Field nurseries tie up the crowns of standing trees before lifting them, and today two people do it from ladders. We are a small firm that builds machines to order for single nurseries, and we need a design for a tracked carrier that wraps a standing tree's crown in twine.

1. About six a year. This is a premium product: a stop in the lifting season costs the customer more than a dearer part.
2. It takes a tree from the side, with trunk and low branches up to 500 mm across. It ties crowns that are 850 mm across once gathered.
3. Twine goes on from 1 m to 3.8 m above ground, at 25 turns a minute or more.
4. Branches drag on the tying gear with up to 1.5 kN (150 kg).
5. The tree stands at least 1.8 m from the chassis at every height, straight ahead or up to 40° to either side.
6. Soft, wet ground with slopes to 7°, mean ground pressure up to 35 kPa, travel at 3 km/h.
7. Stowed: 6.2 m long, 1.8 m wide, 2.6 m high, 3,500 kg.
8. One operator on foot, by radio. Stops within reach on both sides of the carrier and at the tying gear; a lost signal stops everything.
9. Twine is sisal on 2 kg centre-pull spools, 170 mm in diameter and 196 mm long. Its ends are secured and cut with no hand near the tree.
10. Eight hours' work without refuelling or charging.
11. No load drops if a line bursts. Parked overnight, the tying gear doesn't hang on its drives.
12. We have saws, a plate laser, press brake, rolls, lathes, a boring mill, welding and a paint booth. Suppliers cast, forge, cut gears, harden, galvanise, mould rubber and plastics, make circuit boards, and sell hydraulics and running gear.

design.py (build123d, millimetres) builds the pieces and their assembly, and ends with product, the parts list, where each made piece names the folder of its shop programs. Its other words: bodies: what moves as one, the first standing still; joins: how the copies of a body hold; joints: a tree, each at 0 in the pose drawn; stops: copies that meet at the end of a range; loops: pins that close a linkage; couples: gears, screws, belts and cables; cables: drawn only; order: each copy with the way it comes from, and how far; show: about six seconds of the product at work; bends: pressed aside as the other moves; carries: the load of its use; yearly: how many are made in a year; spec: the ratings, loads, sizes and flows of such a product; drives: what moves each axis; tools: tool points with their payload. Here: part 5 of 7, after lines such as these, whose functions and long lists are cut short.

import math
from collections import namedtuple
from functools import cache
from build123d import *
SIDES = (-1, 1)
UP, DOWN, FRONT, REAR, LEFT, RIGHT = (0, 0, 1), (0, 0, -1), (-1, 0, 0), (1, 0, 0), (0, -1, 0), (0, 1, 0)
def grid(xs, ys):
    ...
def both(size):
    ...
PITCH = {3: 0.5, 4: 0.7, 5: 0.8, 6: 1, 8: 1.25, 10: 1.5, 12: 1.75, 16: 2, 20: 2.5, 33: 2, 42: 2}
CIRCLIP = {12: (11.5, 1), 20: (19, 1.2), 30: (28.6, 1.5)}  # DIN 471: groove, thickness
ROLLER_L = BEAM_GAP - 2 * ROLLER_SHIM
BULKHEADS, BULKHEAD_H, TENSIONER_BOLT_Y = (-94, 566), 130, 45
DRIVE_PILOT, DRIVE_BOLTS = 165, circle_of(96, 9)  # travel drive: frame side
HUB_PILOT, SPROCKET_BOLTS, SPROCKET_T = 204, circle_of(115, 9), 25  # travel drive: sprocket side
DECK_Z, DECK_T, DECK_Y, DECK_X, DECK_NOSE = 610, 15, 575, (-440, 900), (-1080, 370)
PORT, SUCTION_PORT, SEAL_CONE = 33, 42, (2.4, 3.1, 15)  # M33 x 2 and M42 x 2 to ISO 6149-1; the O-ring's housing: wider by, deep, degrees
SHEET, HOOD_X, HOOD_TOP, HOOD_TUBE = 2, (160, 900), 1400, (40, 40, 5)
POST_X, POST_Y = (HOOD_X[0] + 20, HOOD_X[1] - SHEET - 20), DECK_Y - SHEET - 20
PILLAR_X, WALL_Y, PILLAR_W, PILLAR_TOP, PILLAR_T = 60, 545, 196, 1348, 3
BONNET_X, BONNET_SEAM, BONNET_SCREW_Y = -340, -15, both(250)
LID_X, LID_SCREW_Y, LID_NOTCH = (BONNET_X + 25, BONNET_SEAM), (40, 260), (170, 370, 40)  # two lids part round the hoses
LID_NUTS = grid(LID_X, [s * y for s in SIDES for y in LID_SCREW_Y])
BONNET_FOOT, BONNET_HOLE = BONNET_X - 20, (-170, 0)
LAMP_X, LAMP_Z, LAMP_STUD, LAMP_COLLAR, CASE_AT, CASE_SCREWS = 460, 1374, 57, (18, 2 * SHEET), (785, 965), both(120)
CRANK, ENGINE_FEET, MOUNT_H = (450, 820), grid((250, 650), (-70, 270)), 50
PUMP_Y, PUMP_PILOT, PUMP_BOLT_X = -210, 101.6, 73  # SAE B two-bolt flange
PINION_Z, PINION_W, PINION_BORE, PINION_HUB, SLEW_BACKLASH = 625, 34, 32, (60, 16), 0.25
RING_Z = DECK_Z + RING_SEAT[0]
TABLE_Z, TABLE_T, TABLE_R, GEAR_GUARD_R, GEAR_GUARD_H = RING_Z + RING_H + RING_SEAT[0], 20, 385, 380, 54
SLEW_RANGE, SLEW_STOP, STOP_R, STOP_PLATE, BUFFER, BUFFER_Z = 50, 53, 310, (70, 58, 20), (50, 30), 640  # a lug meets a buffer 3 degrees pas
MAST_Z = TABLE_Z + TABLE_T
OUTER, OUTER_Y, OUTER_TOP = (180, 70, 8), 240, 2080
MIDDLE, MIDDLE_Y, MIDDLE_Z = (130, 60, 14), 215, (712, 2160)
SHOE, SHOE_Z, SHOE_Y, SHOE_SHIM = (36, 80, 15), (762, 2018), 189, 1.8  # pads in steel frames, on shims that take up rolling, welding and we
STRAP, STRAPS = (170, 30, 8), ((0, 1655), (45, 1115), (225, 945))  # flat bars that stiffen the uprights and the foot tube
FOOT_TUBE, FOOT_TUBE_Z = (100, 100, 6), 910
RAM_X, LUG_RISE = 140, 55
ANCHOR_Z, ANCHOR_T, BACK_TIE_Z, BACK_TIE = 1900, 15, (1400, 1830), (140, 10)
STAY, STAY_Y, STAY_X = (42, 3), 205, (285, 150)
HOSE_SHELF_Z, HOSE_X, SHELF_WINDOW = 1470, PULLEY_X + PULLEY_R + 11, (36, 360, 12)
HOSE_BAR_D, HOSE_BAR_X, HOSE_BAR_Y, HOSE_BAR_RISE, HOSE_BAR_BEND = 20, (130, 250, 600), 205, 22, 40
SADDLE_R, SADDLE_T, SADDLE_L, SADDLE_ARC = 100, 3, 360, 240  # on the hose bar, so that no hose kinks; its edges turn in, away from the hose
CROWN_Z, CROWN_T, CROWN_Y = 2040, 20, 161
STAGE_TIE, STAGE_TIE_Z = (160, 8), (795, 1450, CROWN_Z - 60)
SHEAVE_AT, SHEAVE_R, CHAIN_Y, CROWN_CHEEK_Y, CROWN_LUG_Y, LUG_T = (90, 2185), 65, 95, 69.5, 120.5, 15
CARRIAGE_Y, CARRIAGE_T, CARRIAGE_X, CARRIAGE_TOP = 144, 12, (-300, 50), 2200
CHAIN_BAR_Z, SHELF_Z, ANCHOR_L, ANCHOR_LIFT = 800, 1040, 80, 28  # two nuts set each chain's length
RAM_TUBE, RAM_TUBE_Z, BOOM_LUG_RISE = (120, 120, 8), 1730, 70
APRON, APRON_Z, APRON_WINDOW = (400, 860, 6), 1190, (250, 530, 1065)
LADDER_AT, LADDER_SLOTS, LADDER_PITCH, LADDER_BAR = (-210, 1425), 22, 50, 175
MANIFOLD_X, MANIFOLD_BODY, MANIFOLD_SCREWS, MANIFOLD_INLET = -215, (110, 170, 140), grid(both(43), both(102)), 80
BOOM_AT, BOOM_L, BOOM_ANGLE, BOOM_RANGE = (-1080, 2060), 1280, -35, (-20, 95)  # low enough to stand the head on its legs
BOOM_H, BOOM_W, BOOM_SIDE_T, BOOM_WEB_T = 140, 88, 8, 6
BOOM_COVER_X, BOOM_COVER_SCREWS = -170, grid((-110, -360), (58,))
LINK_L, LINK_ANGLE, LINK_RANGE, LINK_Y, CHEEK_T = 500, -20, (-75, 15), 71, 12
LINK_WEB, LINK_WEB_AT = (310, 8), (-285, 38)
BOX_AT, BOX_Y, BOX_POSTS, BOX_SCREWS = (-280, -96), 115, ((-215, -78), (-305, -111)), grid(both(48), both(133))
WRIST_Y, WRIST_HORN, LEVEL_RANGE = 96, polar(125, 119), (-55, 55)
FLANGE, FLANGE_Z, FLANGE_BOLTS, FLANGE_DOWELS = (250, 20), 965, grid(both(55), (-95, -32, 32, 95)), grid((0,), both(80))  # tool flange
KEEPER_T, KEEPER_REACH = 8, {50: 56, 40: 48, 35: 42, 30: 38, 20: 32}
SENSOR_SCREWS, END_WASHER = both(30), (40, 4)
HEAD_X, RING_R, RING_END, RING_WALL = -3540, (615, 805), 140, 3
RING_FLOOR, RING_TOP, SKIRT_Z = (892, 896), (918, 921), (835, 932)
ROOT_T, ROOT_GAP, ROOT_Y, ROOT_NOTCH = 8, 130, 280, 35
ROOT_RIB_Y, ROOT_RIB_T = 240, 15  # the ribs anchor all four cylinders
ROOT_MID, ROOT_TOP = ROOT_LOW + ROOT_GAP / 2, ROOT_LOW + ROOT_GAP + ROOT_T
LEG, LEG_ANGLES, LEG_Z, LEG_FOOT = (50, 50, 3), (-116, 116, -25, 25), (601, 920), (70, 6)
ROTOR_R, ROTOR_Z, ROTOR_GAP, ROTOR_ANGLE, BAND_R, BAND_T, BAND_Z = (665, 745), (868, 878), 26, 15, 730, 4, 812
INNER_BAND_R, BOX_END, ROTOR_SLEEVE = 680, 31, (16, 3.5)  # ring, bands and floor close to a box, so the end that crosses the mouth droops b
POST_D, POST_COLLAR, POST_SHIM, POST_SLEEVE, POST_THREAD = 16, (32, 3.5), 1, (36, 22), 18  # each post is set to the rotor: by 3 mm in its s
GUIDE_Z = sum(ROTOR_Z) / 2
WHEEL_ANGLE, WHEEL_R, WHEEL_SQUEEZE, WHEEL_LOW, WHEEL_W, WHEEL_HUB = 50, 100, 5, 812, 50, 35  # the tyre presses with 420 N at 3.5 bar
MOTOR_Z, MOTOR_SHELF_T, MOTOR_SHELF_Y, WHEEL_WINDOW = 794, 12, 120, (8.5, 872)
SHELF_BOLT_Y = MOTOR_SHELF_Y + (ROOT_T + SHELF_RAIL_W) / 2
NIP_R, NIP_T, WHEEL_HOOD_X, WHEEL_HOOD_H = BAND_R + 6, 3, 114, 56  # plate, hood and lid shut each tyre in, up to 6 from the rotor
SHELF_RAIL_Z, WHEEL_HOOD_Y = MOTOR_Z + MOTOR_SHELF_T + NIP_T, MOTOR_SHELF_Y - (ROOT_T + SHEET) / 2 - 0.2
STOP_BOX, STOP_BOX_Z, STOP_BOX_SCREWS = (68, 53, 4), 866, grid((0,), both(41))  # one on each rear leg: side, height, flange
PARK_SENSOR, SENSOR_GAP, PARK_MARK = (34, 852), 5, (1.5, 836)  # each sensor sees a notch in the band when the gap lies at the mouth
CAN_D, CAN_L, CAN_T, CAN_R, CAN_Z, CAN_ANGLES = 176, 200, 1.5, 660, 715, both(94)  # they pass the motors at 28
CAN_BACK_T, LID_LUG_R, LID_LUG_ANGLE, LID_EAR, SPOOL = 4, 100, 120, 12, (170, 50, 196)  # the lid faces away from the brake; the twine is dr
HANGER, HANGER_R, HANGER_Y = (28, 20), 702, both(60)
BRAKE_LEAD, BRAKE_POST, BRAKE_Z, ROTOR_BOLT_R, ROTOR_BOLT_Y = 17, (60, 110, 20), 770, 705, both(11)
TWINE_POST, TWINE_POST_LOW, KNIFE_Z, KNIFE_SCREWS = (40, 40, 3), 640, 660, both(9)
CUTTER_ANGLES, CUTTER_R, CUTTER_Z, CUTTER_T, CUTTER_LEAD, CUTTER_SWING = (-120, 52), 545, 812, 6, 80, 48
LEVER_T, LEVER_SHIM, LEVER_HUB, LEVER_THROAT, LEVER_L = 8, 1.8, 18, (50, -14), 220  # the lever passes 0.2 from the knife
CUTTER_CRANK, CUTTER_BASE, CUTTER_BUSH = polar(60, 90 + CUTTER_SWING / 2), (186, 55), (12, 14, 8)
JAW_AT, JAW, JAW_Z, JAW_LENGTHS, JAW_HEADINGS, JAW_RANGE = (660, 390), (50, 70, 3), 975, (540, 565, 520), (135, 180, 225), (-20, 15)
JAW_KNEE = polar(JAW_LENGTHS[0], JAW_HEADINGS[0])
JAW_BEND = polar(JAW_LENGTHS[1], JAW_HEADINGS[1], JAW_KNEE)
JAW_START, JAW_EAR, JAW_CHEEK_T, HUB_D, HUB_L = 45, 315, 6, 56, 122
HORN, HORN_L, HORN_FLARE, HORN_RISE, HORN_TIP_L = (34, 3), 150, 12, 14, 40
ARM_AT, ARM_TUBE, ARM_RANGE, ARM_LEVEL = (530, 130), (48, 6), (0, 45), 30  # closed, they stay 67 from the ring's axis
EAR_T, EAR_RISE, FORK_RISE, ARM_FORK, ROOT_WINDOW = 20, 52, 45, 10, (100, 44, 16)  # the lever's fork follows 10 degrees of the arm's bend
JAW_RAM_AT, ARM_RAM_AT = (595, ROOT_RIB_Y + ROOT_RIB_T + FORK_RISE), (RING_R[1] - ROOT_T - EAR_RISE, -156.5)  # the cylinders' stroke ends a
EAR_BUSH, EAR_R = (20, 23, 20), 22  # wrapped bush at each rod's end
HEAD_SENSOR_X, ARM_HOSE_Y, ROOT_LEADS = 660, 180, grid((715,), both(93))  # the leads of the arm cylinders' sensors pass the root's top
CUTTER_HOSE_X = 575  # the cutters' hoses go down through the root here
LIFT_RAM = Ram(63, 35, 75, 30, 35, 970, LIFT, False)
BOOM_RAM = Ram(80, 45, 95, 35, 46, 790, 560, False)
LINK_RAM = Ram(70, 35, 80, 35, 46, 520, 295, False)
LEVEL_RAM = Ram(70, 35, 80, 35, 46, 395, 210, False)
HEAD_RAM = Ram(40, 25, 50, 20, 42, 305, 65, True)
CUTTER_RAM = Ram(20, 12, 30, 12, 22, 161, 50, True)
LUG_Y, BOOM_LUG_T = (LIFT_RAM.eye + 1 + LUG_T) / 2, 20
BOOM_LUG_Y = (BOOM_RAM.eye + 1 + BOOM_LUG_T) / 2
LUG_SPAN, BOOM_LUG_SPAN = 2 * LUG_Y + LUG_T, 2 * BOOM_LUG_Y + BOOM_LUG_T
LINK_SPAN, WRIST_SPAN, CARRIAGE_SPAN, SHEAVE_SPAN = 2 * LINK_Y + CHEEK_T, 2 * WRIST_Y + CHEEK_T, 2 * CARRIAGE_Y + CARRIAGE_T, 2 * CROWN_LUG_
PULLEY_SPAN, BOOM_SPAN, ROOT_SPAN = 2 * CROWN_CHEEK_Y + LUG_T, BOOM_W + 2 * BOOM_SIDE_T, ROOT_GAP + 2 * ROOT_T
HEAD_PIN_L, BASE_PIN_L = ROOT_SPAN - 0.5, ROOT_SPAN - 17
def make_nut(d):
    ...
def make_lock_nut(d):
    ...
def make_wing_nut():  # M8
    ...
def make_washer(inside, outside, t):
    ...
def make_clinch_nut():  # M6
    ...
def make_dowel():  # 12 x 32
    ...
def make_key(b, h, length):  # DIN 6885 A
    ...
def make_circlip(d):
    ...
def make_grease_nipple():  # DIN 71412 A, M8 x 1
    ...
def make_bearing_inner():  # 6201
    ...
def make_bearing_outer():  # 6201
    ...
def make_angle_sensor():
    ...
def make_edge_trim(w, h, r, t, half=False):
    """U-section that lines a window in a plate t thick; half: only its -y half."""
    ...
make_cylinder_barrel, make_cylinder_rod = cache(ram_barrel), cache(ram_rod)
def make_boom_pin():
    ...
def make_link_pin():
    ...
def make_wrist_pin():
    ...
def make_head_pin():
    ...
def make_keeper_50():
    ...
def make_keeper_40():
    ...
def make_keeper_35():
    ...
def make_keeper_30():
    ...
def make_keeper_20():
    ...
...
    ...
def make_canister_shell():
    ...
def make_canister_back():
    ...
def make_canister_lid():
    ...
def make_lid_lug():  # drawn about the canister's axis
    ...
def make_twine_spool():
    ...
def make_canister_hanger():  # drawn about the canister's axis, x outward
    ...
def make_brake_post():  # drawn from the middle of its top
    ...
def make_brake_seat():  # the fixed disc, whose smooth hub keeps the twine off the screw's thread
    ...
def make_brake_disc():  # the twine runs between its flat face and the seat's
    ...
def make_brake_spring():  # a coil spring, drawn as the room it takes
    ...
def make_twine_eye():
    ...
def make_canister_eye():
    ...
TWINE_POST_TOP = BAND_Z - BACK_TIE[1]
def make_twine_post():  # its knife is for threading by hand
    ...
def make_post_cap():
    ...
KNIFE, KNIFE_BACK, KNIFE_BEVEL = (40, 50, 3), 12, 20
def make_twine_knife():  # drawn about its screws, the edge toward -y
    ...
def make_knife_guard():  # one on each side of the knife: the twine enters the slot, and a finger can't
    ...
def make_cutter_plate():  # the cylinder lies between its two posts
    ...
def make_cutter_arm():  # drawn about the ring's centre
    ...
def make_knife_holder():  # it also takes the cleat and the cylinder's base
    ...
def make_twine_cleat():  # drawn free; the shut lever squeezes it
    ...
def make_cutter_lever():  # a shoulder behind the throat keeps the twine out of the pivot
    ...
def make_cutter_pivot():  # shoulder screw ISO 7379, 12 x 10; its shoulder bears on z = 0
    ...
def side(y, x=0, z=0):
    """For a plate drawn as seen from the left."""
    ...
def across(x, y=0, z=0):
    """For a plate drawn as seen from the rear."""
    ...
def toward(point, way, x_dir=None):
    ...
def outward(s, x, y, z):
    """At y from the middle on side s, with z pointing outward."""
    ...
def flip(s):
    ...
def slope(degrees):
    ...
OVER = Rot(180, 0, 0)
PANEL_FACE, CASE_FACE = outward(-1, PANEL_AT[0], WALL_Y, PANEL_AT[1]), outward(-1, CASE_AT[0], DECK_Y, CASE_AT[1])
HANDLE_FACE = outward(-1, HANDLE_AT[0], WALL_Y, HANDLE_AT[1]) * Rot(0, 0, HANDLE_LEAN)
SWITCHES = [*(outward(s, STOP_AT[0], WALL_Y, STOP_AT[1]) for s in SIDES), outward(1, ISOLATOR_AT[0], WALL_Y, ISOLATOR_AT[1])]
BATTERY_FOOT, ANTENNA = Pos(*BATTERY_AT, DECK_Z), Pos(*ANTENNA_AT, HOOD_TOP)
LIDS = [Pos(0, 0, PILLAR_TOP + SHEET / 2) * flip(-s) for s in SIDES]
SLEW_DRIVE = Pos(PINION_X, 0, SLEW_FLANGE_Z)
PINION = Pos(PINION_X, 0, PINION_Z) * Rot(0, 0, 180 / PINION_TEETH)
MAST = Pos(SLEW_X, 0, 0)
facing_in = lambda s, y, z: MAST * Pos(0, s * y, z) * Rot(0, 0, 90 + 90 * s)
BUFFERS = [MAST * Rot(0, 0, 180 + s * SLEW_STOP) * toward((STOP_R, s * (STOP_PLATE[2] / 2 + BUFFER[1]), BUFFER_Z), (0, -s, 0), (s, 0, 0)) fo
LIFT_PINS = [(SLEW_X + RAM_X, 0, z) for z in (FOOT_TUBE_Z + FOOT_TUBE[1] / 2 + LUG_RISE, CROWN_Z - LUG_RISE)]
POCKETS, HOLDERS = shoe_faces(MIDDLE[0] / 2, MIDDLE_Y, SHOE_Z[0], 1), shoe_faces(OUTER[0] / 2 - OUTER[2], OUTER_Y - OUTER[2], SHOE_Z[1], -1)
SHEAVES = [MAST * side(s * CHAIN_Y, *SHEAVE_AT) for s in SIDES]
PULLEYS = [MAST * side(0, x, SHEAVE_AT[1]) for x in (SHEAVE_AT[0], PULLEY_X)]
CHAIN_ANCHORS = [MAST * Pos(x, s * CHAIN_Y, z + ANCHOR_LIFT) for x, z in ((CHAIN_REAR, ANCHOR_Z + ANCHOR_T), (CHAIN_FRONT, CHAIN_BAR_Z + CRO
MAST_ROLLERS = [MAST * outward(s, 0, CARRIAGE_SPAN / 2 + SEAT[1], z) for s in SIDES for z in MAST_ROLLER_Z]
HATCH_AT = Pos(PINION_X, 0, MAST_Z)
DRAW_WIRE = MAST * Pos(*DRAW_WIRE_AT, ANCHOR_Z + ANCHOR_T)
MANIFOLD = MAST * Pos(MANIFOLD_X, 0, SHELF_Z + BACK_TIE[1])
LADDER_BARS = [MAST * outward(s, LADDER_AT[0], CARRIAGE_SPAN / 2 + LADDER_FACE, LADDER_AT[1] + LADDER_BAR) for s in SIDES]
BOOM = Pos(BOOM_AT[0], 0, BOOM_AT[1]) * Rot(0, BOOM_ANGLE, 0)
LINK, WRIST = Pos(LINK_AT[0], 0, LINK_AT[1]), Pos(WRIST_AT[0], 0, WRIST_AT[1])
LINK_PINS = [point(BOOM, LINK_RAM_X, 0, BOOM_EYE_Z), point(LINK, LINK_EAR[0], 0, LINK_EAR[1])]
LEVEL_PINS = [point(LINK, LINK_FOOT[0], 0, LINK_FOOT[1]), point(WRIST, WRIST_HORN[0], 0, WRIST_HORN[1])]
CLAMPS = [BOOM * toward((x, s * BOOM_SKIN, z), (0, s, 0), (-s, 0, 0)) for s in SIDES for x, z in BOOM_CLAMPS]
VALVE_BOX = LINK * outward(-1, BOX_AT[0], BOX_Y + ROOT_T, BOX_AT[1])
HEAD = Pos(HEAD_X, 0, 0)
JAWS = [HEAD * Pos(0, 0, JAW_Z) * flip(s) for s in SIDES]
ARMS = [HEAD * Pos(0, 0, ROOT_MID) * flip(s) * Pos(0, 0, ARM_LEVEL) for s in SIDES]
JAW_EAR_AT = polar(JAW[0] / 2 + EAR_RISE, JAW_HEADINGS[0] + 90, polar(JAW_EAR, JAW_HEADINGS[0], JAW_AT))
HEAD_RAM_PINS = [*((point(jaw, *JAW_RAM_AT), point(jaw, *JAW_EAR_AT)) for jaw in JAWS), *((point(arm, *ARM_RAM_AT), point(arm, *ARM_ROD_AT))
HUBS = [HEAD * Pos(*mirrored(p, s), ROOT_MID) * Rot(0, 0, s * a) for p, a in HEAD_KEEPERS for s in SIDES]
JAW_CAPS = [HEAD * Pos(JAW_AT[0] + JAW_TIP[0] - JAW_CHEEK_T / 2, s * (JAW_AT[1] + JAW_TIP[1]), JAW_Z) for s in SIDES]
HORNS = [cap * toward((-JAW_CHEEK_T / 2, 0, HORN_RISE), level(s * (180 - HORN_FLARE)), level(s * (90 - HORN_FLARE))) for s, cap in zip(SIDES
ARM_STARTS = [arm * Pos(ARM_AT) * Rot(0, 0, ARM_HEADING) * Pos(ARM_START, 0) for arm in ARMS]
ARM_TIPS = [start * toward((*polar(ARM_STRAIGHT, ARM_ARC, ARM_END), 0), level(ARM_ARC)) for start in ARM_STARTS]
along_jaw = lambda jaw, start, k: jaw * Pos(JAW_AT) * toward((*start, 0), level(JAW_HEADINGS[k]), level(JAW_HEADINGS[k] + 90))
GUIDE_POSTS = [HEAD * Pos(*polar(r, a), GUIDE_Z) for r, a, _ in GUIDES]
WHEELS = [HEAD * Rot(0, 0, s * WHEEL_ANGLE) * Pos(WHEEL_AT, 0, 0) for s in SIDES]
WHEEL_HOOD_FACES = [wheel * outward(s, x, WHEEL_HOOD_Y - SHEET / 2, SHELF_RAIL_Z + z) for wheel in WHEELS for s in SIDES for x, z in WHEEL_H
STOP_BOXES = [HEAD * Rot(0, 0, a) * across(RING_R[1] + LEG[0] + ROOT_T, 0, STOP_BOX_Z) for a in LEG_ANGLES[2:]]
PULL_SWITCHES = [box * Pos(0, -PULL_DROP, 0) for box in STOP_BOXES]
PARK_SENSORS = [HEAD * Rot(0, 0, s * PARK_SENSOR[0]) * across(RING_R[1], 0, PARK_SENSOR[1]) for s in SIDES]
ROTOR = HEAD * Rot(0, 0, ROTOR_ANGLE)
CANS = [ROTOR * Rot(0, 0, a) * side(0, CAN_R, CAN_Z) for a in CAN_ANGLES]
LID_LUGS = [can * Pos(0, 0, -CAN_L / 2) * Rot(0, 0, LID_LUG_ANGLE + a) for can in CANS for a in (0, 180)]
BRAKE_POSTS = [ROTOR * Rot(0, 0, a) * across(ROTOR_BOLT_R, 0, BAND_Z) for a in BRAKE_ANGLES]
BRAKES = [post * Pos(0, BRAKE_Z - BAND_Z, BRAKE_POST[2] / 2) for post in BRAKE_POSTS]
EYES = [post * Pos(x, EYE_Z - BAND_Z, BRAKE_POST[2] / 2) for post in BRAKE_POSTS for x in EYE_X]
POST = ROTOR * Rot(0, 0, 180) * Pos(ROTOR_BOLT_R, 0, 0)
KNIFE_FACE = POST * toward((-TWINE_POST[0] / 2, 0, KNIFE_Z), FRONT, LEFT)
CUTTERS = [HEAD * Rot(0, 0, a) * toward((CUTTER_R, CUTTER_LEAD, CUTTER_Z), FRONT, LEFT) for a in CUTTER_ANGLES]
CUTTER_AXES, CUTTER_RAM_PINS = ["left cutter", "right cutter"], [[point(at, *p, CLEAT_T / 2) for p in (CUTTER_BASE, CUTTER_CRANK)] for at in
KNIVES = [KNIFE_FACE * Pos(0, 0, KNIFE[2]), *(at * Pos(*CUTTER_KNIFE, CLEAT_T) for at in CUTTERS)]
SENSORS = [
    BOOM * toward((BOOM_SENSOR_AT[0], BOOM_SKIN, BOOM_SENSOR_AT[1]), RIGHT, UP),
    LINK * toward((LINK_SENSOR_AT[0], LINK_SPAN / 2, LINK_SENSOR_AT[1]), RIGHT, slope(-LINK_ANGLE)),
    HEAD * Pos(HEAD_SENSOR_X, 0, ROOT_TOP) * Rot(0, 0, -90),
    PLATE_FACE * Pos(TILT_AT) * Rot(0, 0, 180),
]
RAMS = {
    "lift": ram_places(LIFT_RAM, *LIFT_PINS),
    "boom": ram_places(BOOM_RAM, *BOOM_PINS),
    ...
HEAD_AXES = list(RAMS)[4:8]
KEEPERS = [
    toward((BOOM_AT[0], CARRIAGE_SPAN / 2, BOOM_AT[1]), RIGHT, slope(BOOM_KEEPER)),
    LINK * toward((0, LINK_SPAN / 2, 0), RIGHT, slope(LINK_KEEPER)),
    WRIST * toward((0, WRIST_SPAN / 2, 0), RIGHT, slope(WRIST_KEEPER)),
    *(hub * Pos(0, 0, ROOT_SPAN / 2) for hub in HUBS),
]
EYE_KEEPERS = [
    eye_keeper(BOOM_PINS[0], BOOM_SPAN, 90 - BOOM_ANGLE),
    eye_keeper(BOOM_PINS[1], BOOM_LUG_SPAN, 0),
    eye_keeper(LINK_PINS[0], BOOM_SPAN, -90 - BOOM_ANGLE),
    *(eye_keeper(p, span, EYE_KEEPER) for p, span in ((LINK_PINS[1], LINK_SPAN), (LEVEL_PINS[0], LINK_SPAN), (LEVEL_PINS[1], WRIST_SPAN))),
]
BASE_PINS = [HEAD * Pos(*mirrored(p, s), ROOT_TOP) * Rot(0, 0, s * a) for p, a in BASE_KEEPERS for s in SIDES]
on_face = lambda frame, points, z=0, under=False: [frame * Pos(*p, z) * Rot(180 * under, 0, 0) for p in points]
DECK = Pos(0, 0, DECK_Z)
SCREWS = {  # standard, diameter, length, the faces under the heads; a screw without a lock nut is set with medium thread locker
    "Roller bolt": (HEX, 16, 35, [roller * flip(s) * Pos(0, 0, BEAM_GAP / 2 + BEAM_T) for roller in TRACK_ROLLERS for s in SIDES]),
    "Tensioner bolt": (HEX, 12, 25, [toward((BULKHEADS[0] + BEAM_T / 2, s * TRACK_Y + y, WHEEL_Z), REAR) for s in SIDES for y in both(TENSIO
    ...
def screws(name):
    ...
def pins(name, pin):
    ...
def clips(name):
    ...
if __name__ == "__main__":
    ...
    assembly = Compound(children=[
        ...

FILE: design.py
        *[at * make_bonnet_lid() for at in LIDS],  # Bonnet lid
        *[at * Pos(BONNET_HOLE) * make_edge_trim(*LID_NOTCH, SHEET, True) for at in LIDS],  # Lid trim
        *[Pos(x, y, PILLAR_TOP - (PILLAR_T if x == BONNET_SEAM else SHEET)) * OVER * make_clinch_nut() for x, y in LID_NUTS],  # Clinch nut
        ANTENNA * make_antenna(),  # Antenna-1
        HANDLE_FACE * make_grab_handle(),  # Grab handle-1
        PANEL_FACE * make_control_panel(),  # Control panel-1
        *[at * make_stop_button() for at in SWITCHES[:2]],  # Stop button
        SWITCHES[2] * make_isolator(),  # Battery isolator-1
        *[at * Pos(0, 0, -t) * OVER * make_panel_nut() for at, t in zip((*SWITCHES, ANTENNA), (PILLAR_T, PILLAR_T, PILLAR_T, SHEET))],  # Panel nut
        *[outward(s, LAMP_X, DECK_Y + SHEET, LAMP_Z) * make_lamp() for s in SIDES],  # Lamp
        *[outward(s, LAMP_X, POST_Y - HOOD_TUBE[0] / 2, LAMP_Z) * OVER * make_lock_nut(8) for s in SIDES],  # Lamp nut
        CASE_FACE * make_manual_case(),  # Manual case-1
        *screws("Pillar screw"),  # Pillar screw
        *screws("Bonnet screw"),  # Bonnet screw
        *screws("Fitting screw"),  # Fitting screw
        *screws("Panel screw"),  # Panel screw
        *screws("Roof screw"),  # Roof screw
        # slew
        MAST * DECK * make_deck_seat(),  # Deck seat-1
        *[at * Pos(0, DECK_Z + STOP_PLATE[1] / 2 - BUFFER_Z, -STOP_PLATE[2] / 2) * make_buffer_post() for at in BUFFERS],  # Buffer post
        *[at * make_slew_buffer() for at in BUFFERS],  # Slew buffer
        MAST * Pos(0, 0, RING_Z) * make_slewing_ring(),  # Slewing ring-1
        MAST * Pos(0, 0, RING_Z) * make_slewing_gear(),  # Slewing gear-1
        SLEW_DRIVE * make_slew_motor(),  # Slew motor-1
        PINION * Pos(0, 0, SLEW_FLANGE_Z - PINION_Z) * make_slew_shaft(),  # Slew motor shaft-1
        PINION * toward((PINION_BORE / 2 - SLEW_KEY[3], 0, (PINION_W - 0.5 - PINION_HUB[1]) / 2), REAR) * make_key(*SLEW_KEY[:3]),  # Slew key-1
        PINION * make_slew_pinion(),  # Slew pinion-1
        *[at * Pos(0, 0, -END_WASHER[1]) * make_end_washer() for name in ("Shaft end bolt", "Post bolt") for at in SCREWS[name][3]],  # End washer
        *screws("Shaft end bolt"),  # Shaft end bolt
        *screws("Slew motor bolt"),  # Slew motor bolt
        *screws("Inner ring bolt"),  # Inner ring bolt
        *screws("Outer ring screw"),  # Outer ring screw
        # mast
        MAST * Pos(0, 0, TABLE_Z + TABLE_T / 2) * make_turntable(),  # Turntable-1
        MAST * Pos(0, 0, TABLE_Z - GEAR_GUARD_H) * make_gear_guard(),  # Gear guard-1
        MAST * Pos(0, 0, TABLE_Z) * OVER * make_table_seat(),  # Table seat-1
        MAST * side(0, -STOP_R, TABLE_Z - STOP_PLATE[1] / 2) * make_slew_lug(),  # Slew lug-1
        HATCH_AT * make_pinion_hatch(),  # Pinion hatch-1
        *screws("Hatch screw"),  # Hatch screw
        *[facing_in(s, OUTER_Y, MAST_Z) * make_outer_upright() for s in SIDES],  # Outer upright
        *[MAST * side(s * (OUTER_Y - 15), -OUTER[0] / 2, MAST_Z) * make_mast_gusset() for s in SIDES],  # Mast gusset
        MAST * side(0, RAM_X, FOOT_TUBE_Z) * make_foot_tube(),  # Foot tube-1
        *[MAST * across((OUTER[0] + BACK_TIE[1]) / 2, 0, z) * make_back_tie() for z in BACK_TIE_Z],  # Back tie
        MAST * Pos(0, 0, ANCHOR_Z) * make_anchor_plate(),  # Anchor plate-1
        MAST * Pos(0, 0, SHOE_Z[1]) * make_mast_collar(),  # Mast collar-1
        *[MAST * side(s * (OUTER_Y + STRAP[2] / 2), x, z) * make_mast_strap() for s in SIDES for x, z in STRAPS],  # Mast strap
        *[MAST * toward((STAY_X[0], s * STAY_Y, MAST_Z), slope(90 + STAY_LEAN), slope(STAY_LEAN)) * make_mast_stay() for s in SIDES],  # Mast stay
        MAST * Pos(0, 0, ANCHOR_Z + ANCHOR_T + HOSE_BAR_D / 2) * make_hose_bar(),  # Hose bar-1
        MAST * side(0, HOSE_BAR_X[2], SADDLE_Z) * Rot(0, 0, 90 - SADDLE_ARC / 2) * make_hose_saddle(),  # Hose saddle-1
        MAST * Pos(0, 0, HOSE_SHELF_Z) * make_hose_shelf(),  # Hose shelf-1
        MAST * Pos(HOSE_X, 0, HOSE_SHELF_Z - ROOT_T / 2) * make_shelf_grommet(),  # Shelf grommet-1
        *[side(s * LUG_Y, x, z) * Rot(0, 0, a) * make_cylinder_lug() for (x, _, z), a in zip(LIFT_PINS, (0, 180)) for s in SIDES],  # Cylinder lug
        *[at * make_shoe_pocket() for at in POCKETS],  # Shoe pocket
        *[at * make_shoe_holder() for at in HOLDERS],  # Shoe holder
        *[at * make_shoe_shim() for at in (*POCKETS, *HOLDERS)],  # Shoe shim
        *[at * Pos(0, 0, SHOE_SHIM) * make_guide_shoe() for at in (*POCKETS, *HOLDERS)],  # Guide shoe
        RAMS["lift"][0] * make_cylinder_barrel(LIFT_RAM),  # Lift cylinder barrel-1
        RAMS["lift"][1] * make_cylinder_rod(LIFT_RAM),  # Lift cylinder rod-1
        DRAW_WIRE * make_draw_wire_sensor(),  # Draw wire sensor-1
        *[at * make_chain_anchor() for at in CHAIN_ANCHORS],  # Chain anchor
        *[at * Pos(0, 0, -ANCHOR_LIFT - t) * OVER * make_nut(16) for at, t in zip(CHAIN_ANCHORS, (ANCHOR_T, ANCHOR_T, CROWN_T, CROWN_T))],  # Anchor nut
        *[at * Pos(0, 0, -ANCHOR_LIFT) * make_nut(16) for at in CHAIN_ANCHORS],  # Anchor nut
        *screws("Upper shoe bolt"),  # Upper shoe bolt
        *screws("Draw wire screw"),  # Draw wire screw
        # middle stage
        *[facing_in(s, MIDDLE_Y, MIDDLE_Z[0]) * make_middle_upright() for s in SIDES],  # Middle upright
        *[MAST * Pos(0, s * (MIDDLE_Y - MIDDLE[1] / 2), MIDDLE_Z[0] - CARRIAGE_T / 2) * make_stage_foot() for s in SIDES],  # Stage foot
        *[MAST * across((MIDDLE[0] - STAGE_TIE[1]) / 2, 0, z) * make_stage_tie() for z in STAGE_TIE_Z],  # Stage tie
        MAST * Pos(0, 0, CROWN_Z) * make_crown_plate(),  # Crown plate-1
        *[MAST * side(s * CROWN_CHEEK_Y, *SHEAVE_AT) * make_crown_cheek() for s in SIDES],  # Crown cheek
        *[MAST * side(s * CROWN_LUG_Y, *SHEAVE_AT) * make_crown_lug() for s in SIDES],  # Crown lug
        *[at * make_chain_sheave() for at in SHEAVES],  # Chain sheave
        *[at * Pos(0, 0, -15) * make_sheave_bush() for at in SHEAVES],  # Sheave bush
        *[at * make_hose_pulley() for at in PULLEYS],  # Hose pulley
        *screws("Stop screw"),  # Stop screw
        # carriage
        *[MAST * side(s * CARRIAGE_Y) * make_carriage_side() for s in SIDES],  # Carriage side
        *[at * make_mast_roller_stub() for at in MAST_ROLLERS],  # Mast roller stub
        *[at * make_mast_roller() for at in MAST_ROLLERS],  # Mast roller
        *screws("Mast roller screw"),  # Mast roller screw
        side(0, BOOM_AT[0] + BOOM_LUG_RISE + RAM_TUBE[0] / 2, RAM_TUBE_Z) * make_cylinder_beam(),  # Cylinder beam-1
        *[side(s * BOOM_LUG_Y, BOOM_AT[0], RAM_TUBE_Z) * Rot(0, 0, 90) * make_boom_cylinder_lug() for s in SIDES],  # Boom cylinder lug
        MAST * Pos(0, 0, CHAIN_BAR_Z) * make_chain_bar(),  # Chain bar-1
        MAST * Pos(MANIFOLD_X, 0, SHELF_Z) * make_manifold_shelf(),  # Manifold shelf-1
        MAST * across(-60, 0, CARRIAGE_TOP - 70) * make_carriage_tie(),  # Carriage tie-1
        MAST * across(CARRIAGE_X[0] - APRON[2] / 2, 0, APRON_Z) * make_carriage_apron(),  # Carriage apron-1
        *screws("Apron bolt"),  # Apron bolt
        *[MAST * Pos(LADDER_AT[0], s * CARRIAGE_SPAN / 2, LADDER_AT[1]) * Rot(0, 0, 90 - 90 * s) * make_hose_ladder() for s in SIDES],  # Hose ladder
        *[at * make_ladder_bar() for at in LADDER_BARS],  # Ladder bar
        MANIFOLD * make_boom_manifold(),  # Boom manifold-1
        *screws("Manifold screw"),  # Manifold screw
        *screws("Ladder screw"),  # Ladder screw
        # boom
        *[BOOM * side(s * (BOOM_W + BOOM_SIDE_T) / 2) * make_boom_side() for s in SIDES],  # Boom side
        *[BOOM * outward(s, x, EYE_SIDE, z) * make_ear_spacer() for s in SIDES for x, z in BOOM_EARS],  # Ear spacer
        *[BOOM * Pos(-BOOM_L / 2, 0, z) * make_boom_web() for z in both((BOOM_H - BOOM_WEB_T) / 2)],  # Boom web
        BOOM * side(BOOM_BOSS_L / 2) * make_boom_boss(),  # Boom boss-1
        LINK * side(TIP_BOSS_L / 2) * make_tip_boss(),  # Tip boss-1
        *[BOOM * outward(s, 0, BOOM_BOSS_L / 2, 0) * make_bush_50() for s in SIDES],  # Bush 50
        *[at * outward(s, 0, length / 2, 0) * make_bush_40() for at, length in ((LINK, TIP_BOSS_L), (WRIST, NOSE_BOSS_L)) for s in SIDES],  # Bush 40
        BOOM * Pos(BOOM_COVER_X, 0, 0) * make_boom_cover(),  # Boom cover-1
        *[at * make_hose_clamp() for at in CLAMPS],  # Hose clamp
        *[at * make_angle_sensor() for at in SENSORS],  # Angle sensor
        RAMS["boom"][0] * make_cylinder_barrel(BOOM_RAM),  # Boom cylinder barrel-1
        RAMS["boom"][1] * make_cylinder_rod(BOOM_RAM),  # Boom cylinder rod-1
        *screws("Boom cover screw"),  # Boom cover screw
        *screws("Clamp bolt"),  # Clamp bolt
        *screws("Sensor screw"),  # Sensor screw
        # outer link and wrist
        *[LINK * side(s * LINK_Y) * make_link_cheek() for s in SIDES],  # Link cheek
        *[LINK * Rot(0, LINK_ANGLE, 0) * Pos(LINK_WEB_AT[0], 0, z) * make_link_web() for z in both(LINK_WEB_AT[1])],  # Link web
        WRIST * side(NOSE_BOSS_L / 2) * make_nose_boss(),  # Nose boss-1
        *[outward(s, x, EYE_SIDE, z) * make_link_spacer() for s in SIDES for x, _, z in (LINK_PINS[1], LEVEL_PINS[0])],  # Link spacer
        *[LINK * side(-(BOX_Y + LINK_SPAN / 2) / 2, x, z) * make_box_post() for x, z in BOX_POSTS],  # Box post
        LINK * side(-BOX_Y - ROOT_T / 2, *BOX_AT) * make_box_plate(),  # Box plate-1
        VALVE_BOX * make_head_valves(),  # Head valve block-1
        LINK * Pos(BOX_AT[0], -BOX_Y - ROOT_T, BOX_AT[1]) * make_box_cover(),  # Box cover-1
        RAMS["link"][0] * make_cylinder_barrel(LINK_RAM),  # Link cylinder barrel-1
        RAMS["link"][1] * make_cylinder_rod(LINK_RAM),  # Link cylinder rod-1
        RAMS["level"][0] * make_cylinder_barrel(LEVEL_RAM),  # Level cylinder barrel-1
        RAMS["level"][1] * make_cylinder_rod(LEVEL_RAM),  # Level cylinder rod-1
        *[WRIST * side(s * WRIST_Y) * make_wrist_cheek() for s in SIDES],  # Wrist cheek
        *[WRIST * outward(s, WRIST_HORN[0], EYE_SIDE, WRIST_HORN[1]) * make_horn_spacer() for s in SIDES],  # Horn spacer
        across(FLANGE_X + FLANGE[1] / 2, 0, FLANGE_Z) * make_wrist_flange(),  # Wrist flange-1
        *[at * make_dowel() for at in on_face(across(FLANGE_X, 0, FLANGE_Z), FLANGE_DOWELS, -18)],  # Flange dowel
        *[at * Pos(0, 0, -3) * make_washer(17, 30, 3) for at in SCREWS["Flange bolt"][3]],  # Flange washer
        *screws("Flange bolt"),  # Flange bolt
        *screws("Head valve screw"),  # Head valve screw
        *screws("Box cover screw"),  # Box cover screw
        # pins
        KEEPERS[0] * Pos(0, 0, -CARRIAGE_SPAN) * make_boom_pin(),  # Boom pin-1
        KEEPERS[1] * Pos(0, 0, -LINK_SPAN) * make_link_pin(),  # Link pin-1
        KEEPERS[2] * Pos(0, 0, -WRIST_SPAN) * make_wrist_pin(),  # Wrist pin-1
        *[at * Pos(0, 0, -HEAD_PIN_L) * make_head_pin() for at in KEEPERS[3:]],  # Head pin
        KEEPERS[0] * make_keeper_50(),  # Keeper 50-1
        *[at * make_keeper_40() for at in KEEPERS[1:3]],  # Keeper 40

        *[at * make_keeper_35() for at in EYE_KEEPERS],  # Keeper 35
        *[at * make_keeper_30() for at in KEEPERS[3:]],  # Keeper 30
        *[at * make_keeper_20() for at in BASE_PINS],  # Keeper 20
        *[at * Pos(0, 0, KEEPER_T + 4) * make_grease_nipple() for at in KEEPERS],  # Grease nipple
        *screws("Keeper bolt"),  # Keeper bolt
        *screws("Head keeper bolt"),  # Head keeper bolt
        EYE_KEEPERS[1] * Pos(0, 0, -BOOM_LUG_SPAN) * make_boom_cylinder_pin(),  # Boom cylinder pin-1
        *[at * Pos(0, 0, -BOOM_SPAN) * make_ear_pin() for at in EYE_KEEPERS[:3:2]],  # Ear pin
        *pins("Short pin", make_short_pin()),  # Short pin
        *pins("Pulley pin", make_pulley_pin()),  # Pulley pin
        *[at * Pos(0, 0, -LINK_SPAN) * make_long_pin() for at in EYE_KEEPERS[3:5]],  # Long pin
        EYE_KEEPERS[5] * Pos(0, 0, -WRIST_SPAN) * make_horn_pin(),  # Horn pin-1
        *[at * Pos(0, 0, -BASE_PIN_L) * make_base_pin() for at in BASE_PINS],  # Base pin
        *pins("Sheave pin", make_sheave_pin()),  # Sheave pin
        *pins("Fork pin", make_fork_pin()),  # Fork pin
        *clips("Short pin"),  # Circlip 30
        *clips("Pulley pin"),  # Circlip 30
        *clips("Sheave pin"),  # Circlip 30
        *clips("Fork pin"),  # Circlip 20
        # ring frame and root
        *[HEAD * Pos(0, 0, sum(RING_FLOOR) / 2) * flip(s) * make_ring_floor() for s in SIDES],  # Ring floor
        *[HEAD * Pos(0, 0, sum(RING_TOP) / 2) * flip(s) * make_ring_top() for s in SIDES],  # Ring top
        *[HEAD * Pos(0, 0, RING_FLOOR[0]) * Rot(0, 0, a) * make_ring_inner_wall() for a in (-RING_END, 0)],  # Ring inner wall
        HEAD * make_left_skirt(),  # Left skirt-1
        HEAD * make_right_skirt(),  # Right skirt-1
        *[HEAD * Rot(0, 0, s * RING_END) * side(s * RING_WALL / 2, sum(RING_R) / 2, (RING_FLOOR[0] + RING_TOP[1]) / 2) * make_ring_end() for s in SIDES],  # Ring end
        *[at * Pos(0, 0, RING_FLOOR[0] - GUIDE_Z) * make_post_sleeve() for at in GUIDE_POSTS],  # Post sleeve
        *[HEAD * Rot(0, 0, a) * Pos(0, 0, RING_TOP[1] - ROOT_T / 2) * flip(s) * make_cutter_arm() for a in CUTTER_ANGLES for s in SIDES],  # Cutter arm
        *[at * Pos(0, 0, -CUTTER_T) * make_cutter_plate() for at in CUTTERS],  # Cutter plate
        *[at * make_knife_holder() for at in CUTTERS],  # Knife holder
        *[HEAD * Rot(0, 0, a) * Pos(RING_R[1] + LEG[0] / 2, 0, sum(LEG_Z) / 2) * make_parking_leg() for a in LEG_ANGLES],  # Parking leg
        *[HEAD * Rot(0, 0, a) * Pos(RING_R[1] + LEG[0] / 2, 0, LEG_Z[0] - LEG_FOOT[1]) * make_leg_foot() for a in LEG_ANGLES],  # Leg foot
        *[at * Pos(0, 0, -ROOT_T) * make_stop_plate() for at in (*STOP_BOXES, *PULL_SWITCHES)],  # Stop plate
        *[at * make_pull_switch() for at in PULL_SWITCHES],  # Pull switch
        *[at * make_stop_box() for at in STOP_BOXES],  # Stop box
        *[at * Pos(0, 0, STOP_BOX[1]) * make_stop_button() for at in STOP_BOXES],  # Stop button
        *screws("Stop box screw"),  # Stop box screw
        *[at * Pos(0, 0, MOTOR_Z) * make_motor_shelf() for at in WHEELS],  # Motor shelf
        *[at * side(y, 0, SHELF_RAIL_Z) * make_shelf_gusset() for at in WHEELS for y in both(MOTOR_SHELF_Y)],  # Shelf gusset
        *[at * Pos(0, y, SHELF_RAIL_Z) * make_shelf_rail() for at in WHEELS for y in both(SHELF_BOLT_Y)],  # Shelf rail
        HEAD * Pos(0, 0, RING_TOP[1]) * make_root_floor(),  # Root floor-1
        HEAD * Pos(0, 0, ROOT_TOP - ROOT_T) * make_root_top(),  # Root top-1
        HEAD * across(RING_R[1] - ROOT_T / 2, 0, ROOT_MID) * make_root_wall(),  # Root wall-1
        *[HEAD * side(s * (ROOT_RIB_Y + ROOT_RIB_T / 2), RING_R[1] - ROOT_T - ROOT_RIB_L / 2, ROOT_MID) * make_root_rib() for s in SIDES],  # Root rib
        *[at * Pos(JAW_RAM_AT) * make_fork_ear() for at in JAWS],  # Fork ear
        *[at * Pos(ARM_RAM_AT) * make_corner_ear() for at in ARMS],  # Corner ear
        *[HEAD * across(RING_R[1] - ROOT_T / 2, s * ARM_HOSE_Y, ROOT_MID + s * ARM_LEVEL) * make_edge_trim(*ROOT_WINDOW, ROOT_T) for s in SIDES],  # Root trim
        *[HEAD * Pos(CUTTER_HOSE_X, 0, ROOT_MID + z) * Rot(0, 0, 90) * make_edge_trim(*ROOT_WINDOW, ROOT_T) for z in both((ROOT_GAP + ROOT_T) / 2)],  # Root trim
        across(FLANGE_X - FLANGE[1] / 2, 0, FLANGE_Z) * make_head_flange(),  # Head flange-1
        # jaws and gathering arms
        *[at * Pos(0, 0, -HUB_L / 2) * make_head_hub() for at in HUBS],  # Head hub
        *[at * flip(s) * Pos(0, 0, HUB_L / 2) * make_bush_30() for at in HUBS for s in SIDES],  # Bush 30
        *[along_jaw(jaw, (0, 0), 0) * make_jaw_root_tube() for jaw in JAWS],  # Jaw root tube
        *[along_jaw(jaw, JAW_KNEE, 1) * make_jaw_middle_tube() for jaw in JAWS],  # Jaw middle tube
        *[along_jaw(jaw, JAW_BEND, 2) * make_jaw_tip_tube() for jaw in JAWS],  # Jaw tip tube
        *[jaw * Pos(*JAW_AT, z) * Rot(0, 0, JAW_HEADINGS[0]) * make_jaw_cheek() for jaw in JAWS for z in both((JAW[1] + JAW_CHEEK_T) / 2)],  # Jaw cheek
        *[jaw * Pos(JAW_EAR_AT) * Rot(0, 0, JAW_HEADINGS[0]) * make_jaw_ear() for jaw in JAWS],  # Jaw ear
        *[at * across(0) * make_jaw_cap() for at in JAW_CAPS],  # Jaw cap
        *[at * make_jaw_horn() for at in HORNS],  # Jaw horn
        *[at * Pos(0, 0, HORN_L) * make_horn_tip() for at in HORNS],  # Horn tip
        *[arm * Pos(ARM_AT) * make_arm_lever() for arm in ARMS],  # Arm lever
        *[at * make_gathering_arm() for at in ARM_STARTS],  # Gathering arm
        *[at * make_arm_plug() for at in ARM_TIPS],  # Arm plug
        *[Pos(p) * Pos(0, 0, -EAR_BUSH[2] / 2) * make_ear_bush() for _, p in HEAD_RAM_PINS],  # Ear bush
        *[RAMS[axis][0] * make_cylinder_barrel(HEAD_RAM) for axis in HEAD_AXES],  # Head cylinder barrel
        *[RAMS[axis][1] * make_cylinder_rod(HEAD_RAM) for axis in HEAD_AXES],  # Head cylinder rod
        # rotor guides and drive
        *[at * make_guide_post() for at in GUIDE_POSTS],  # Guide post
        *[at * Pos(0, 0, RING_FLOOR[0] - POST_SHIM - GUIDE_Z) * make_washer(POST_D + 0.2, POST_COLLAR[0], POST_SHIM) for at in GUIDE_POSTS],  # Post shim
        *screws("Post bolt"),  # Post bolt
        *[at * flip(1 if up else -1) * make_guide_roller() for at, (_, _, up) in zip(GUIDE_POSTS, GUIDES)],  # Guide roller
        *[at * Pos(0, 0, -5) * make_bearing_outer() for at in GUIDE_POSTS],  # Bearing outer ring
        *[at * Pos(0, 0, -5) * make_bearing_inner() for at in GUIDE_POSTS],  # Bearing inner ring
        *[at * Pos(0, 0, -5.05 - CIRCLIP[12][1]) * make_circlip(12) for at in GUIDE_POSTS],  # Circlip 12
        *[at * Pos(0, 0, MOTOR_Z) * make_orbit_motor() for at in WHEELS],  # Orbit motor
        *[at * Pos(0, 0, MOTOR_Z) * make_orbit_shaft() for at in WHEELS],  # Orbit motor shaft
        *[at * toward((12.5 - WHEEL_KEY[3], 0, WHEEL_LOW + (WHEEL_HUB - 0.5) / 2), REAR) * make_key(*WHEEL_KEY[:3]) for at in WHEELS],  # Wheel key
        *[at * Pos(0, 0, WHEEL_LOW) * make_drive_wheel_hub() for at in WHEELS],  # Drive wheel hub
        *[at * Pos(0, 0, WHEEL_LOW) * make_drive_wheel_tyre() for at in WHEELS],  # Drive wheel tyre
        *[at * Pos(0, 0, BAND_R + SENSOR_GAP - RING_R[1]) * make_park_sensor() for at in PARK_SENSORS],  # Park sensor
        *[at * Pos(0, 0, z) * make_sensor_nut() for at in PARK_SENSORS for z in (-RING_WALL - 4.05, 0)],  # Sensor nut
        *screws("Orbit motor screw"),  # Orbit motor screw
        *[at * Pos(0, 0, -2) * make_washer(10.5, 20, 2) for at in SCREWS["Shelf bolt"][3]],  # Shelf washer
        *screws("Shelf bolt"),  # Shelf bolt
        *[at * Pos(0, 0, SHELF_RAIL_Z - NIP_T) * make_nip_plate() for at in WHEELS],  # Nip plate
        *[at * Pos(0, 0, SHELF_RAIL_Z + WHEEL_HOOD_H / 2) * flip(s) * make_wheel_hood() for at in WHEELS for s in SIDES],  # Wheel hood
        *[at * Pos(0, 0, SHELF_RAIL_Z + WHEEL_HOOD_H) * make_wheel_lid() for at in WHEELS],  # Wheel lid
        *[at * OVER * make_clinch_nut() for at in WHEEL_HOOD_FACES],  # Clinch nut
        *screws("Wheel hood screw"),  # Wheel hood screw
        # twine cutters
        *[at * make_twine_cleat() for at in CUTTERS],  # Twine cleat
        *[at * make_washer(CUTTER_BUSH[0] + 0.2, 24, LEVER_SHIM) for at in CUTTERS],  # Lever shim
        *[at * Pos(0, 0, LEVER_SHIM) * make_cutter_lever() for at in CUTTERS],  # Cutter lever
        *[at * Pos(*p, LEVER_SHIM) * make_cutter_bush() for at in CUTTERS for p in ((0, 0), CUTTER_CRANK)],  # Cutter bush
        *[at * make_cutter_pivot() for at in CUTTERS],  # Cutter pivot
        *[at * Pos(0, 0, -CUTTER_T) * OVER * make_nut(10) for at in CUTTERS],  # Pivot nut
        *[RAMS[axis][0] * make_cylinder_barrel(CUTTER_RAM) for axis in CUTTER_AXES],  # Cutter cylinder barrel
        *[RAMS[axis][1] * make_cylinder_rod(CUTTER_RAM) for axis in CUTTER_AXES],  # Cutter cylinder rod
        *pins("Cutter pin", make_cutter_pin()),  # Cutter pin
        *clips("Cutter pin"),  # Circlip 12
        *screws("Cutter screw"),  # Cutter screw
        # rotor
        ROTOR * Pos(0, 0, ROTOR_Z[0]) * make_rotor_ring(),  # Rotor ring-1
        ROTOR * Pos(0, 0, BAND_Z) * Rot(0, 0, 180) * make_left_rotor_band(),  # Left rotor band-1
        ROTOR * Pos(0, 0, BAND_Z) * Rot(0, 0, 180) * make_right_rotor_band(),  # Right rotor band-1
        *[ROTOR * Pos(0, 0, BAND_Z) * Rot(0, 0, a) * make_inner_rotor_band() for a in (180, BOX_END)],  # Inner rotor band
        ROTOR * Pos(0, 0, BAND_Z) * make_rotor_floor(),  # Rotor floor-1
        *[ROTOR * Rot(0, 0, s * BOX_END) * side(-s * BAND_T / 2, (INNER_BAND_R + BAND_R) / 2, BAND_Z + BAND_H / 2) * make_rotor_end() for s in SIDES],  # Rotor end
        *[at * make_rotor_sleeve() for at in on_face(ROTOR, ROTOR_BOLTS, BAND_Z)],  # Rotor sleeve
        *[at * make_canister_shell() for at in CANS],  # Canister shell
        *[at * Pos(0, 0, CAN_L / 2) * make_canister_back() for at in CANS],  # Canister back
        *[at * Pos(0, 0, CAN_L / 2 + CAN_BACK_T) * make_canister_eye() for at in CANS],  # Canister eye
        *[at * Pos(0, 0, y) * make_canister_hanger() for at in CANS for y in HANGER_Y],  # Canister hanger
        *[at * make_lid_lug() for at in LID_LUGS],  # Lid lug
        *screws("Lid stud"),  # Lid stud
        *[at * Pos(0, (SPOOL[0] - CAN_D) / 2 + CAN_T, CAN_L / 2 - SPOOL[2]) * make_twine_spool() for at in CANS],  # Twine spool
        *[at * OVER * make_canister_lid() for at in LID_LUGS[::2]],  # Canister lid
        *[at * Pos(LID_LUG_R, 0, -RING_WALL) * OVER * Rot(0, 0, 90) * make_wing_nut() for at in LID_LUGS],  # Wing nut
        *[at * make_brake_post() for at in BRAKE_POSTS],  # Brake post
        *[at * make_brake_seat() for at in BRAKES],  # Brake seat
        *[at * Pos(0, 0, 3) * make_brake_disc() for at in BRAKES],  # Brake disc
        *[at * Pos(0, 0, 6) * make_brake_spring() for at in BRAKES],  # Brake spring
        *[at * Pos(0, 0, -1.6) * make_washer(8.4, 16, 1.6) for at in SCREWS["Brake screw"][3]],  # Brake washer
        *[at * Pos(0, 0, -BRAKE_POST[2]) * OVER * make_nut(8) for at in BRAKES],  # Brake nut
        *[at * make_twine_eye() for at in EYES],  # Twine eye
        POST * Pos(0, 0, TWINE_POST_LOW) * make_twine_post(),  # Twine post-1
        POST * Pos(0, 0, TWINE_POST_TOP) * make_post_cap(),  # Post cap-1
        *[at * make_twine_knife() for at in KNIVES],  # Twine knife
        *[KNIFE_FACE * Pos(0, 0, z) * make_knife_guard() for z in (0, 2 * KNIFE[2])],  # Knife guard
        *[at * make_lock_nut(5) for at in on_face(KNIFE_FACE, grid(KNIFE_SCREWS, (0,)), -TWINE_POST[2], True)],  # Knife nut
        *[at * Pos(0, 0, -1.6) * make_washer(8.4, 16, 1.6) for at in SCREWS["Rotor bolt"][3]],  # Rotor washer
        *screws("Rotor bolt"),  # Rotor bolt
        *screws("Brake screw"),  # Brake screw
        *screws("Knife screw"),  # Knife screw
    ])


# ================================================================ pieces
S355, S235, DC01, PIN_STEEL, BRONZE, ACETAL = "structural steel S355", "mild steel S235", "steel DC01", "alloy steel 42CrMo4", "phosphor bronze", "acetal (POM)"
BLACK, GREY, SLATE, SAND, ORANGE, ZINC = "#232424 paint", "#44463f paint", "#363b40 paint", "#8c7c63 paint", "#e8782c paint", "zinc steel"
MADE = {
    (S355, BLACK): """Chassis web, Cross tube, Slew rib, Rear plate, Deck, Deck seat, Buffer post, Cabinet stand, Bumper arm, Outer upright, Mast gusset, Foot tube, Back tie, Anchor plate, Hose shelf,
        Mast collar, Shoe pocket, Cylinder lug, Middle upright, Stage foot, Stage tie, Crown plate, Crown cheek, Crown lug, Carriage side, Cylinder beam, Boom cylinder lug, Chain bar,
        Manifold shelf, Carriage tie, Boom side, Boom web, Boom boss, Tip boss, Ear spacer, Link web, Nose boss, Box post, Box plate, Wrist cheek, Horn spacer, Wrist flange, Motor shelf,
        Shelf gusset, Shelf rail, Root floor, Root top, Root wall, Root rib, Fork ear, Corner ear, Head flange, Head hub, Arm lever, Gathering arm, Post sleeve, Keeper 50, Keeper 40, Keeper 35,
        Keeper 30, Keeper 20""",
    (S355, GREY): "Turntable, Table seat, Slew lug, Mast stay, Mast strap, Carriage apron",
    (S355, SAND): "Beam inner plate, Beam outer plate, Beam roof, Beam bulkhead, Drive housing, Idler guide, Roller guard, Guard rib, Bumper",
    (S355, ORANGE): "Link cheek, Link spacer, Jaw root tube, Jaw middle tube, Jaw tip tube, Jaw cheek, Jaw ear, Jaw cap",
    (S355, ZINC): "End washer, Guide post, Shoe holder",
    (S235, BLACK): "Ballast plate, Pillar cover, Hood post, Hood side rail, Hood cross rail, Hose bar, Hose saddle, Hose ladder, Ring floor, Ring top, Ring inner wall, Left skirt, Right skirt, Ring end, Jaw horn, Brake post, Cutter arm, Cutter plate, Knife holder, Filter plate",
    (S235, GREY): "Tank floor, Tank shell, Tank back, Tank lid, Tank cover, Tank socket, Suction socket, Gear guard, Pinion hatch",
    (S235, ORANGE): "Parking leg, Leg foot, Stop plate, Canister back, Canister lid, Lid lug, Canister hanger, Twine post, Post cap, Knife guard",
    (S235, ZINC): "Battery frame, Battery strap, Mounting plate, Ladder bar",
    (DC01, SLATE): "Service panel, Cooler panel, Rear panel, Boom cover",
    (DC01, BLACK): "Roof, Valve bonnet, Bonnet lid, Box cover, Cooler duct",
    (DC01, ORANGE): "Canister shell",
    (PIN_STEEL, BLACK): "Boom pin, Link pin, Wrist pin, Head pin, Boom cylinder pin, Ear pin, Long pin, Horn pin, Base pin",
    (PIN_STEEL, "blackened steel"): "Slew pinion, Chain sheave",
    (PIN_STEEL, ZINC): "Short pin, Pulley pin, Sheave pin",
    (PIN_STEEL, "chrome"): "Fork pin, Cutter pin",
    ("wear steel 450 HB", "blackened steel"): "Cutter lever",
    (BRONZE, "bronze"): "Bush 50, Bush 40, Bush 30",
    (ACETAL, "black plastic"): "Guide shoe, Hose pulley, Guide roller",
    ("aluminium 5052-H32", BLACK): "Rotor ring, Left rotor band, Right rotor band, Inner rotor band, Rotor floor, Rotor end, Nip plate, Wheel hood, Wheel lid",
    ("aluminium 6061-T6", BLACK): "Rotor sleeve",
    ("stainless steel 304", "stainless steel"): "Grab handle, Brake seat, Brake disc, Brake spring, Shoe shim",
    ("stainless steel 420", "stainless steel"): "Twine knife",
    ("rubber NBR", "black rubber"): "Tank gasket, Twine cleat",
    ("FR4", "green plastic"): "Relay board",
}


def listed(names):
    return [name.strip() for name in names.split(",")]


def unit(name, finish, kg, material="steel", **more):
    return {"bought": name, "material": material, "finish": finish, "grams": round(kg * 1000, 3), **more}


def thread(d, start, way, length, male=False, pitch=None):
    return {"male": male, "d": d, "pitch": pitch or PITCH[d], "from": list(start), "to": list(Vector(start) + Vector(way) * length)}


def threads(d, points, z, way, length):
    return [thread(d, (*p, z), way, length) for p in points]


def ram_pieces(title, ram, barrel_kg, rod_kg, sensors=""):
    ends = "forks with composite bushes" if ram.fork else "eyes with bronze bushes and grease nipples"
    name = f"hydraulic cylinder {ram.bore}/{ram.rod} x {ram.stroke} with load-holding valves, {sensors}{ends} for {ram.pin} mm pins, 180 bar"
    return {f"{title} cylinder barrel": unit(name, BLACK, barrel_kg), f"{title} cylinder rod": unit(name, "chrome", rod_kg)}


TRAVEL_DRIVE = "travel drive: axial piston motor 18/13 cm3 with automatic shift, planetary gearbox 53:1, counterbalance valve, spring brake and pulse sensor, 2400 N m at 180 bar"
IDLER_UNIT = "front idler for 300 mm rubber track, with yoke, recoil spring and grease tensioner"
ROLLER_UNIT = "track roller 130 mm, sealed for life"
POWER_PACK = "diesel engine, 3 cylinders, 1.1 l, 18.5 kW, with starter, start and glow relays, fuel solenoid, coolant temperature sensor, oil pressure switch, alternator 12 V 40 A, fan, air filter, shielded silencer and SAE 5 housing"
SLEWING_RING = "four-point ball slewing ring 510 x 300 x 56, sealed, external teeth m5 z100"
SLEW_MOTOR = "hydraulic orbital motor 315 cm3, SAE A, 32 mm keyed shaft, with crossover relief and shuttle valves, spring brake and absolute multi-turn encoder, 600 N m at 140 bar"
ORBIT_MOTOR = "hydraulic orbital motor 100 cm3, SAE A, 25 mm keyed shaft, 130 N m at 100 bar"
DRIVE_WHEEL = "drive wheel with pneumatic tyre 200 x 50, 3.5 bar, 25 mm keyed bore"
COMBINED_BEARING = "combined mast bearing 101.2 x 28 with adjustable side roller, on a round flange, sealed, 96 kN"
stud_end = lambda d, length=18: [thread(d, (0, 0, 0), DOWN, length, True)]
edge_trim = lambda t, kg: unit(f"EPDM edge trim, U-section for {t} mm plate, cut to length", "black rubber", kg, "rubber")
BOUGHT = {
    "Rubber track": unit("rubber track 300 x 52.5 x 84, steel cored", "#4d473b plastic", 125, "rubber"),
    "Travel motor": unit(TRAVEL_DRIVE, BLACK, 20, threads=threads(12, DRIVE_BOLTS, 0, UP, 20)),
    "Travel hub": unit(TRAVEL_DRIVE, SAND, 22, threads=threads(12, SPROCKET_BOLTS, HUB_FACE, DOWN, 20)),
    "Sprocket": unit("track sprocket, 23 teeth, 52.5 pitch, hardened", "#3c382f paint", 15),
    "Idler wheel": unit(IDLER_UNIT, "#3c382f paint", 26),
    "Idler yoke": unit(IDLER_UNIT, BLACK, 11),
    "Track tensioner": unit(IDLER_UNIT, BLACK, 17, threads=[thread(12, (TENSIONER_END, y, 0), FRONT, 15) for y in both(TENSIONER_BOLT_Y)]),
    "Track roller": unit(ROLLER_UNIT, "#3c382f paint", 6.5),
    "Roller shaft": unit(ROLLER_UNIT, "steel", 1.5, threads=[thread(16, (0, 0, s * ROLLER_L / 2), (0, 0, -s), 30) for s in SIDES]),
    "Roller shim": unit("shim washer 17 x 40 x 1, stainless", "stainless steel", 0.008, "stainless steel"),
    "Sight glass": unit("sight glass M33 x 2, ISO 6149, with FKM O-ring", "aluminium", 0.06, "aluminium", threads=stud_end(PORT, 14)),
    "Suction cock": unit("adjustable elbow M42 x 2, ISO 6149, with FKM O-ring, ball cock and hose end DN32", ZINC, 1.9, threads=stud_end(SUCTION_PORT)),
    "Tank fitting": unit("adjustable elbow M33 x 2, ISO 6149, with FKM O-ring, hose end DN19 and two side ports", ZINC, 0.45, threads=stud_end(PORT)),
    "Fuel cock": unit("adjustable reducing elbow M33 x 2, ISO 6149, with FKM O-ring, ball cock and hose end DN8", ZINC, 0.65, threads=stud_end(PORT)),
    "Fuel elbow": unit("adjustable reducing elbow M33 x 2, ISO 6149, with FKM O-ring and hose end DN6", ZINC, 0.4, threads=stud_end(PORT)),
    "Drain plug": unit("magnetic plug M33 x 2, ISO 6149, with FKM O-ring", ZINC, 0.25, threads=stud_end(PORT)),
    "Filler cap": unit("filler breather with strainer and gasket, three-hole flange", "black plastic", 0.12, "PA6"),
    "Engine mount": unit("rubber engine mount 75 x 50, two studs M12", "black rubber", 0.49, "rubber", threads=[thread(12, (0, 0, 0), DOWN, 20, True), thread(12, (0, 0, MOUNT_H), UP, 32, True)]),
    "Engine": unit(POWER_PACK, "#4a5a6a paint", 112, "cast iron", threads=[thread(12, (x, PUMP_Y, 0), RIGHT, 26) for x in both(PUMP_BOLT_X)]),
    "Engine fan": unit(POWER_PACK, "white plastic", 0.5, "PA6"),
    "Air filter": unit(POWER_PACK, "black plastic", 1.6, "PP"),
    "Silencer": unit(POWER_PACK, "steel", 4.5),
    "Rain cap": unit("exhaust rain cap with clamp and storm collar, for 42 mm pipe", ZINC, 0.2),
    "Pump coupling": unit(POWER_PACK, "black plastic", 1.2, "PA6"),
    "Pump": unit("load-sensing axial piston pump 28 cm3, 66 l/min, 180 bar, with 15 kW power limiter, SAE B", BLACK, 17, "cast iron"),
    "Cooler": unit("radiator with oil cooler and fan shroud, 400 x 640", "aluminium", 14, "aluminium"),
    "Valve bank": unit("proportional valve bank, 5 sections, 12 V, with relief and unloading valves", "blackened steel", 30, "cast iron"),
    "Return filter": unit("return filter 10 um, 80 l/min, with blockage switch and oil temperature sensor", "white paint", 2.6),
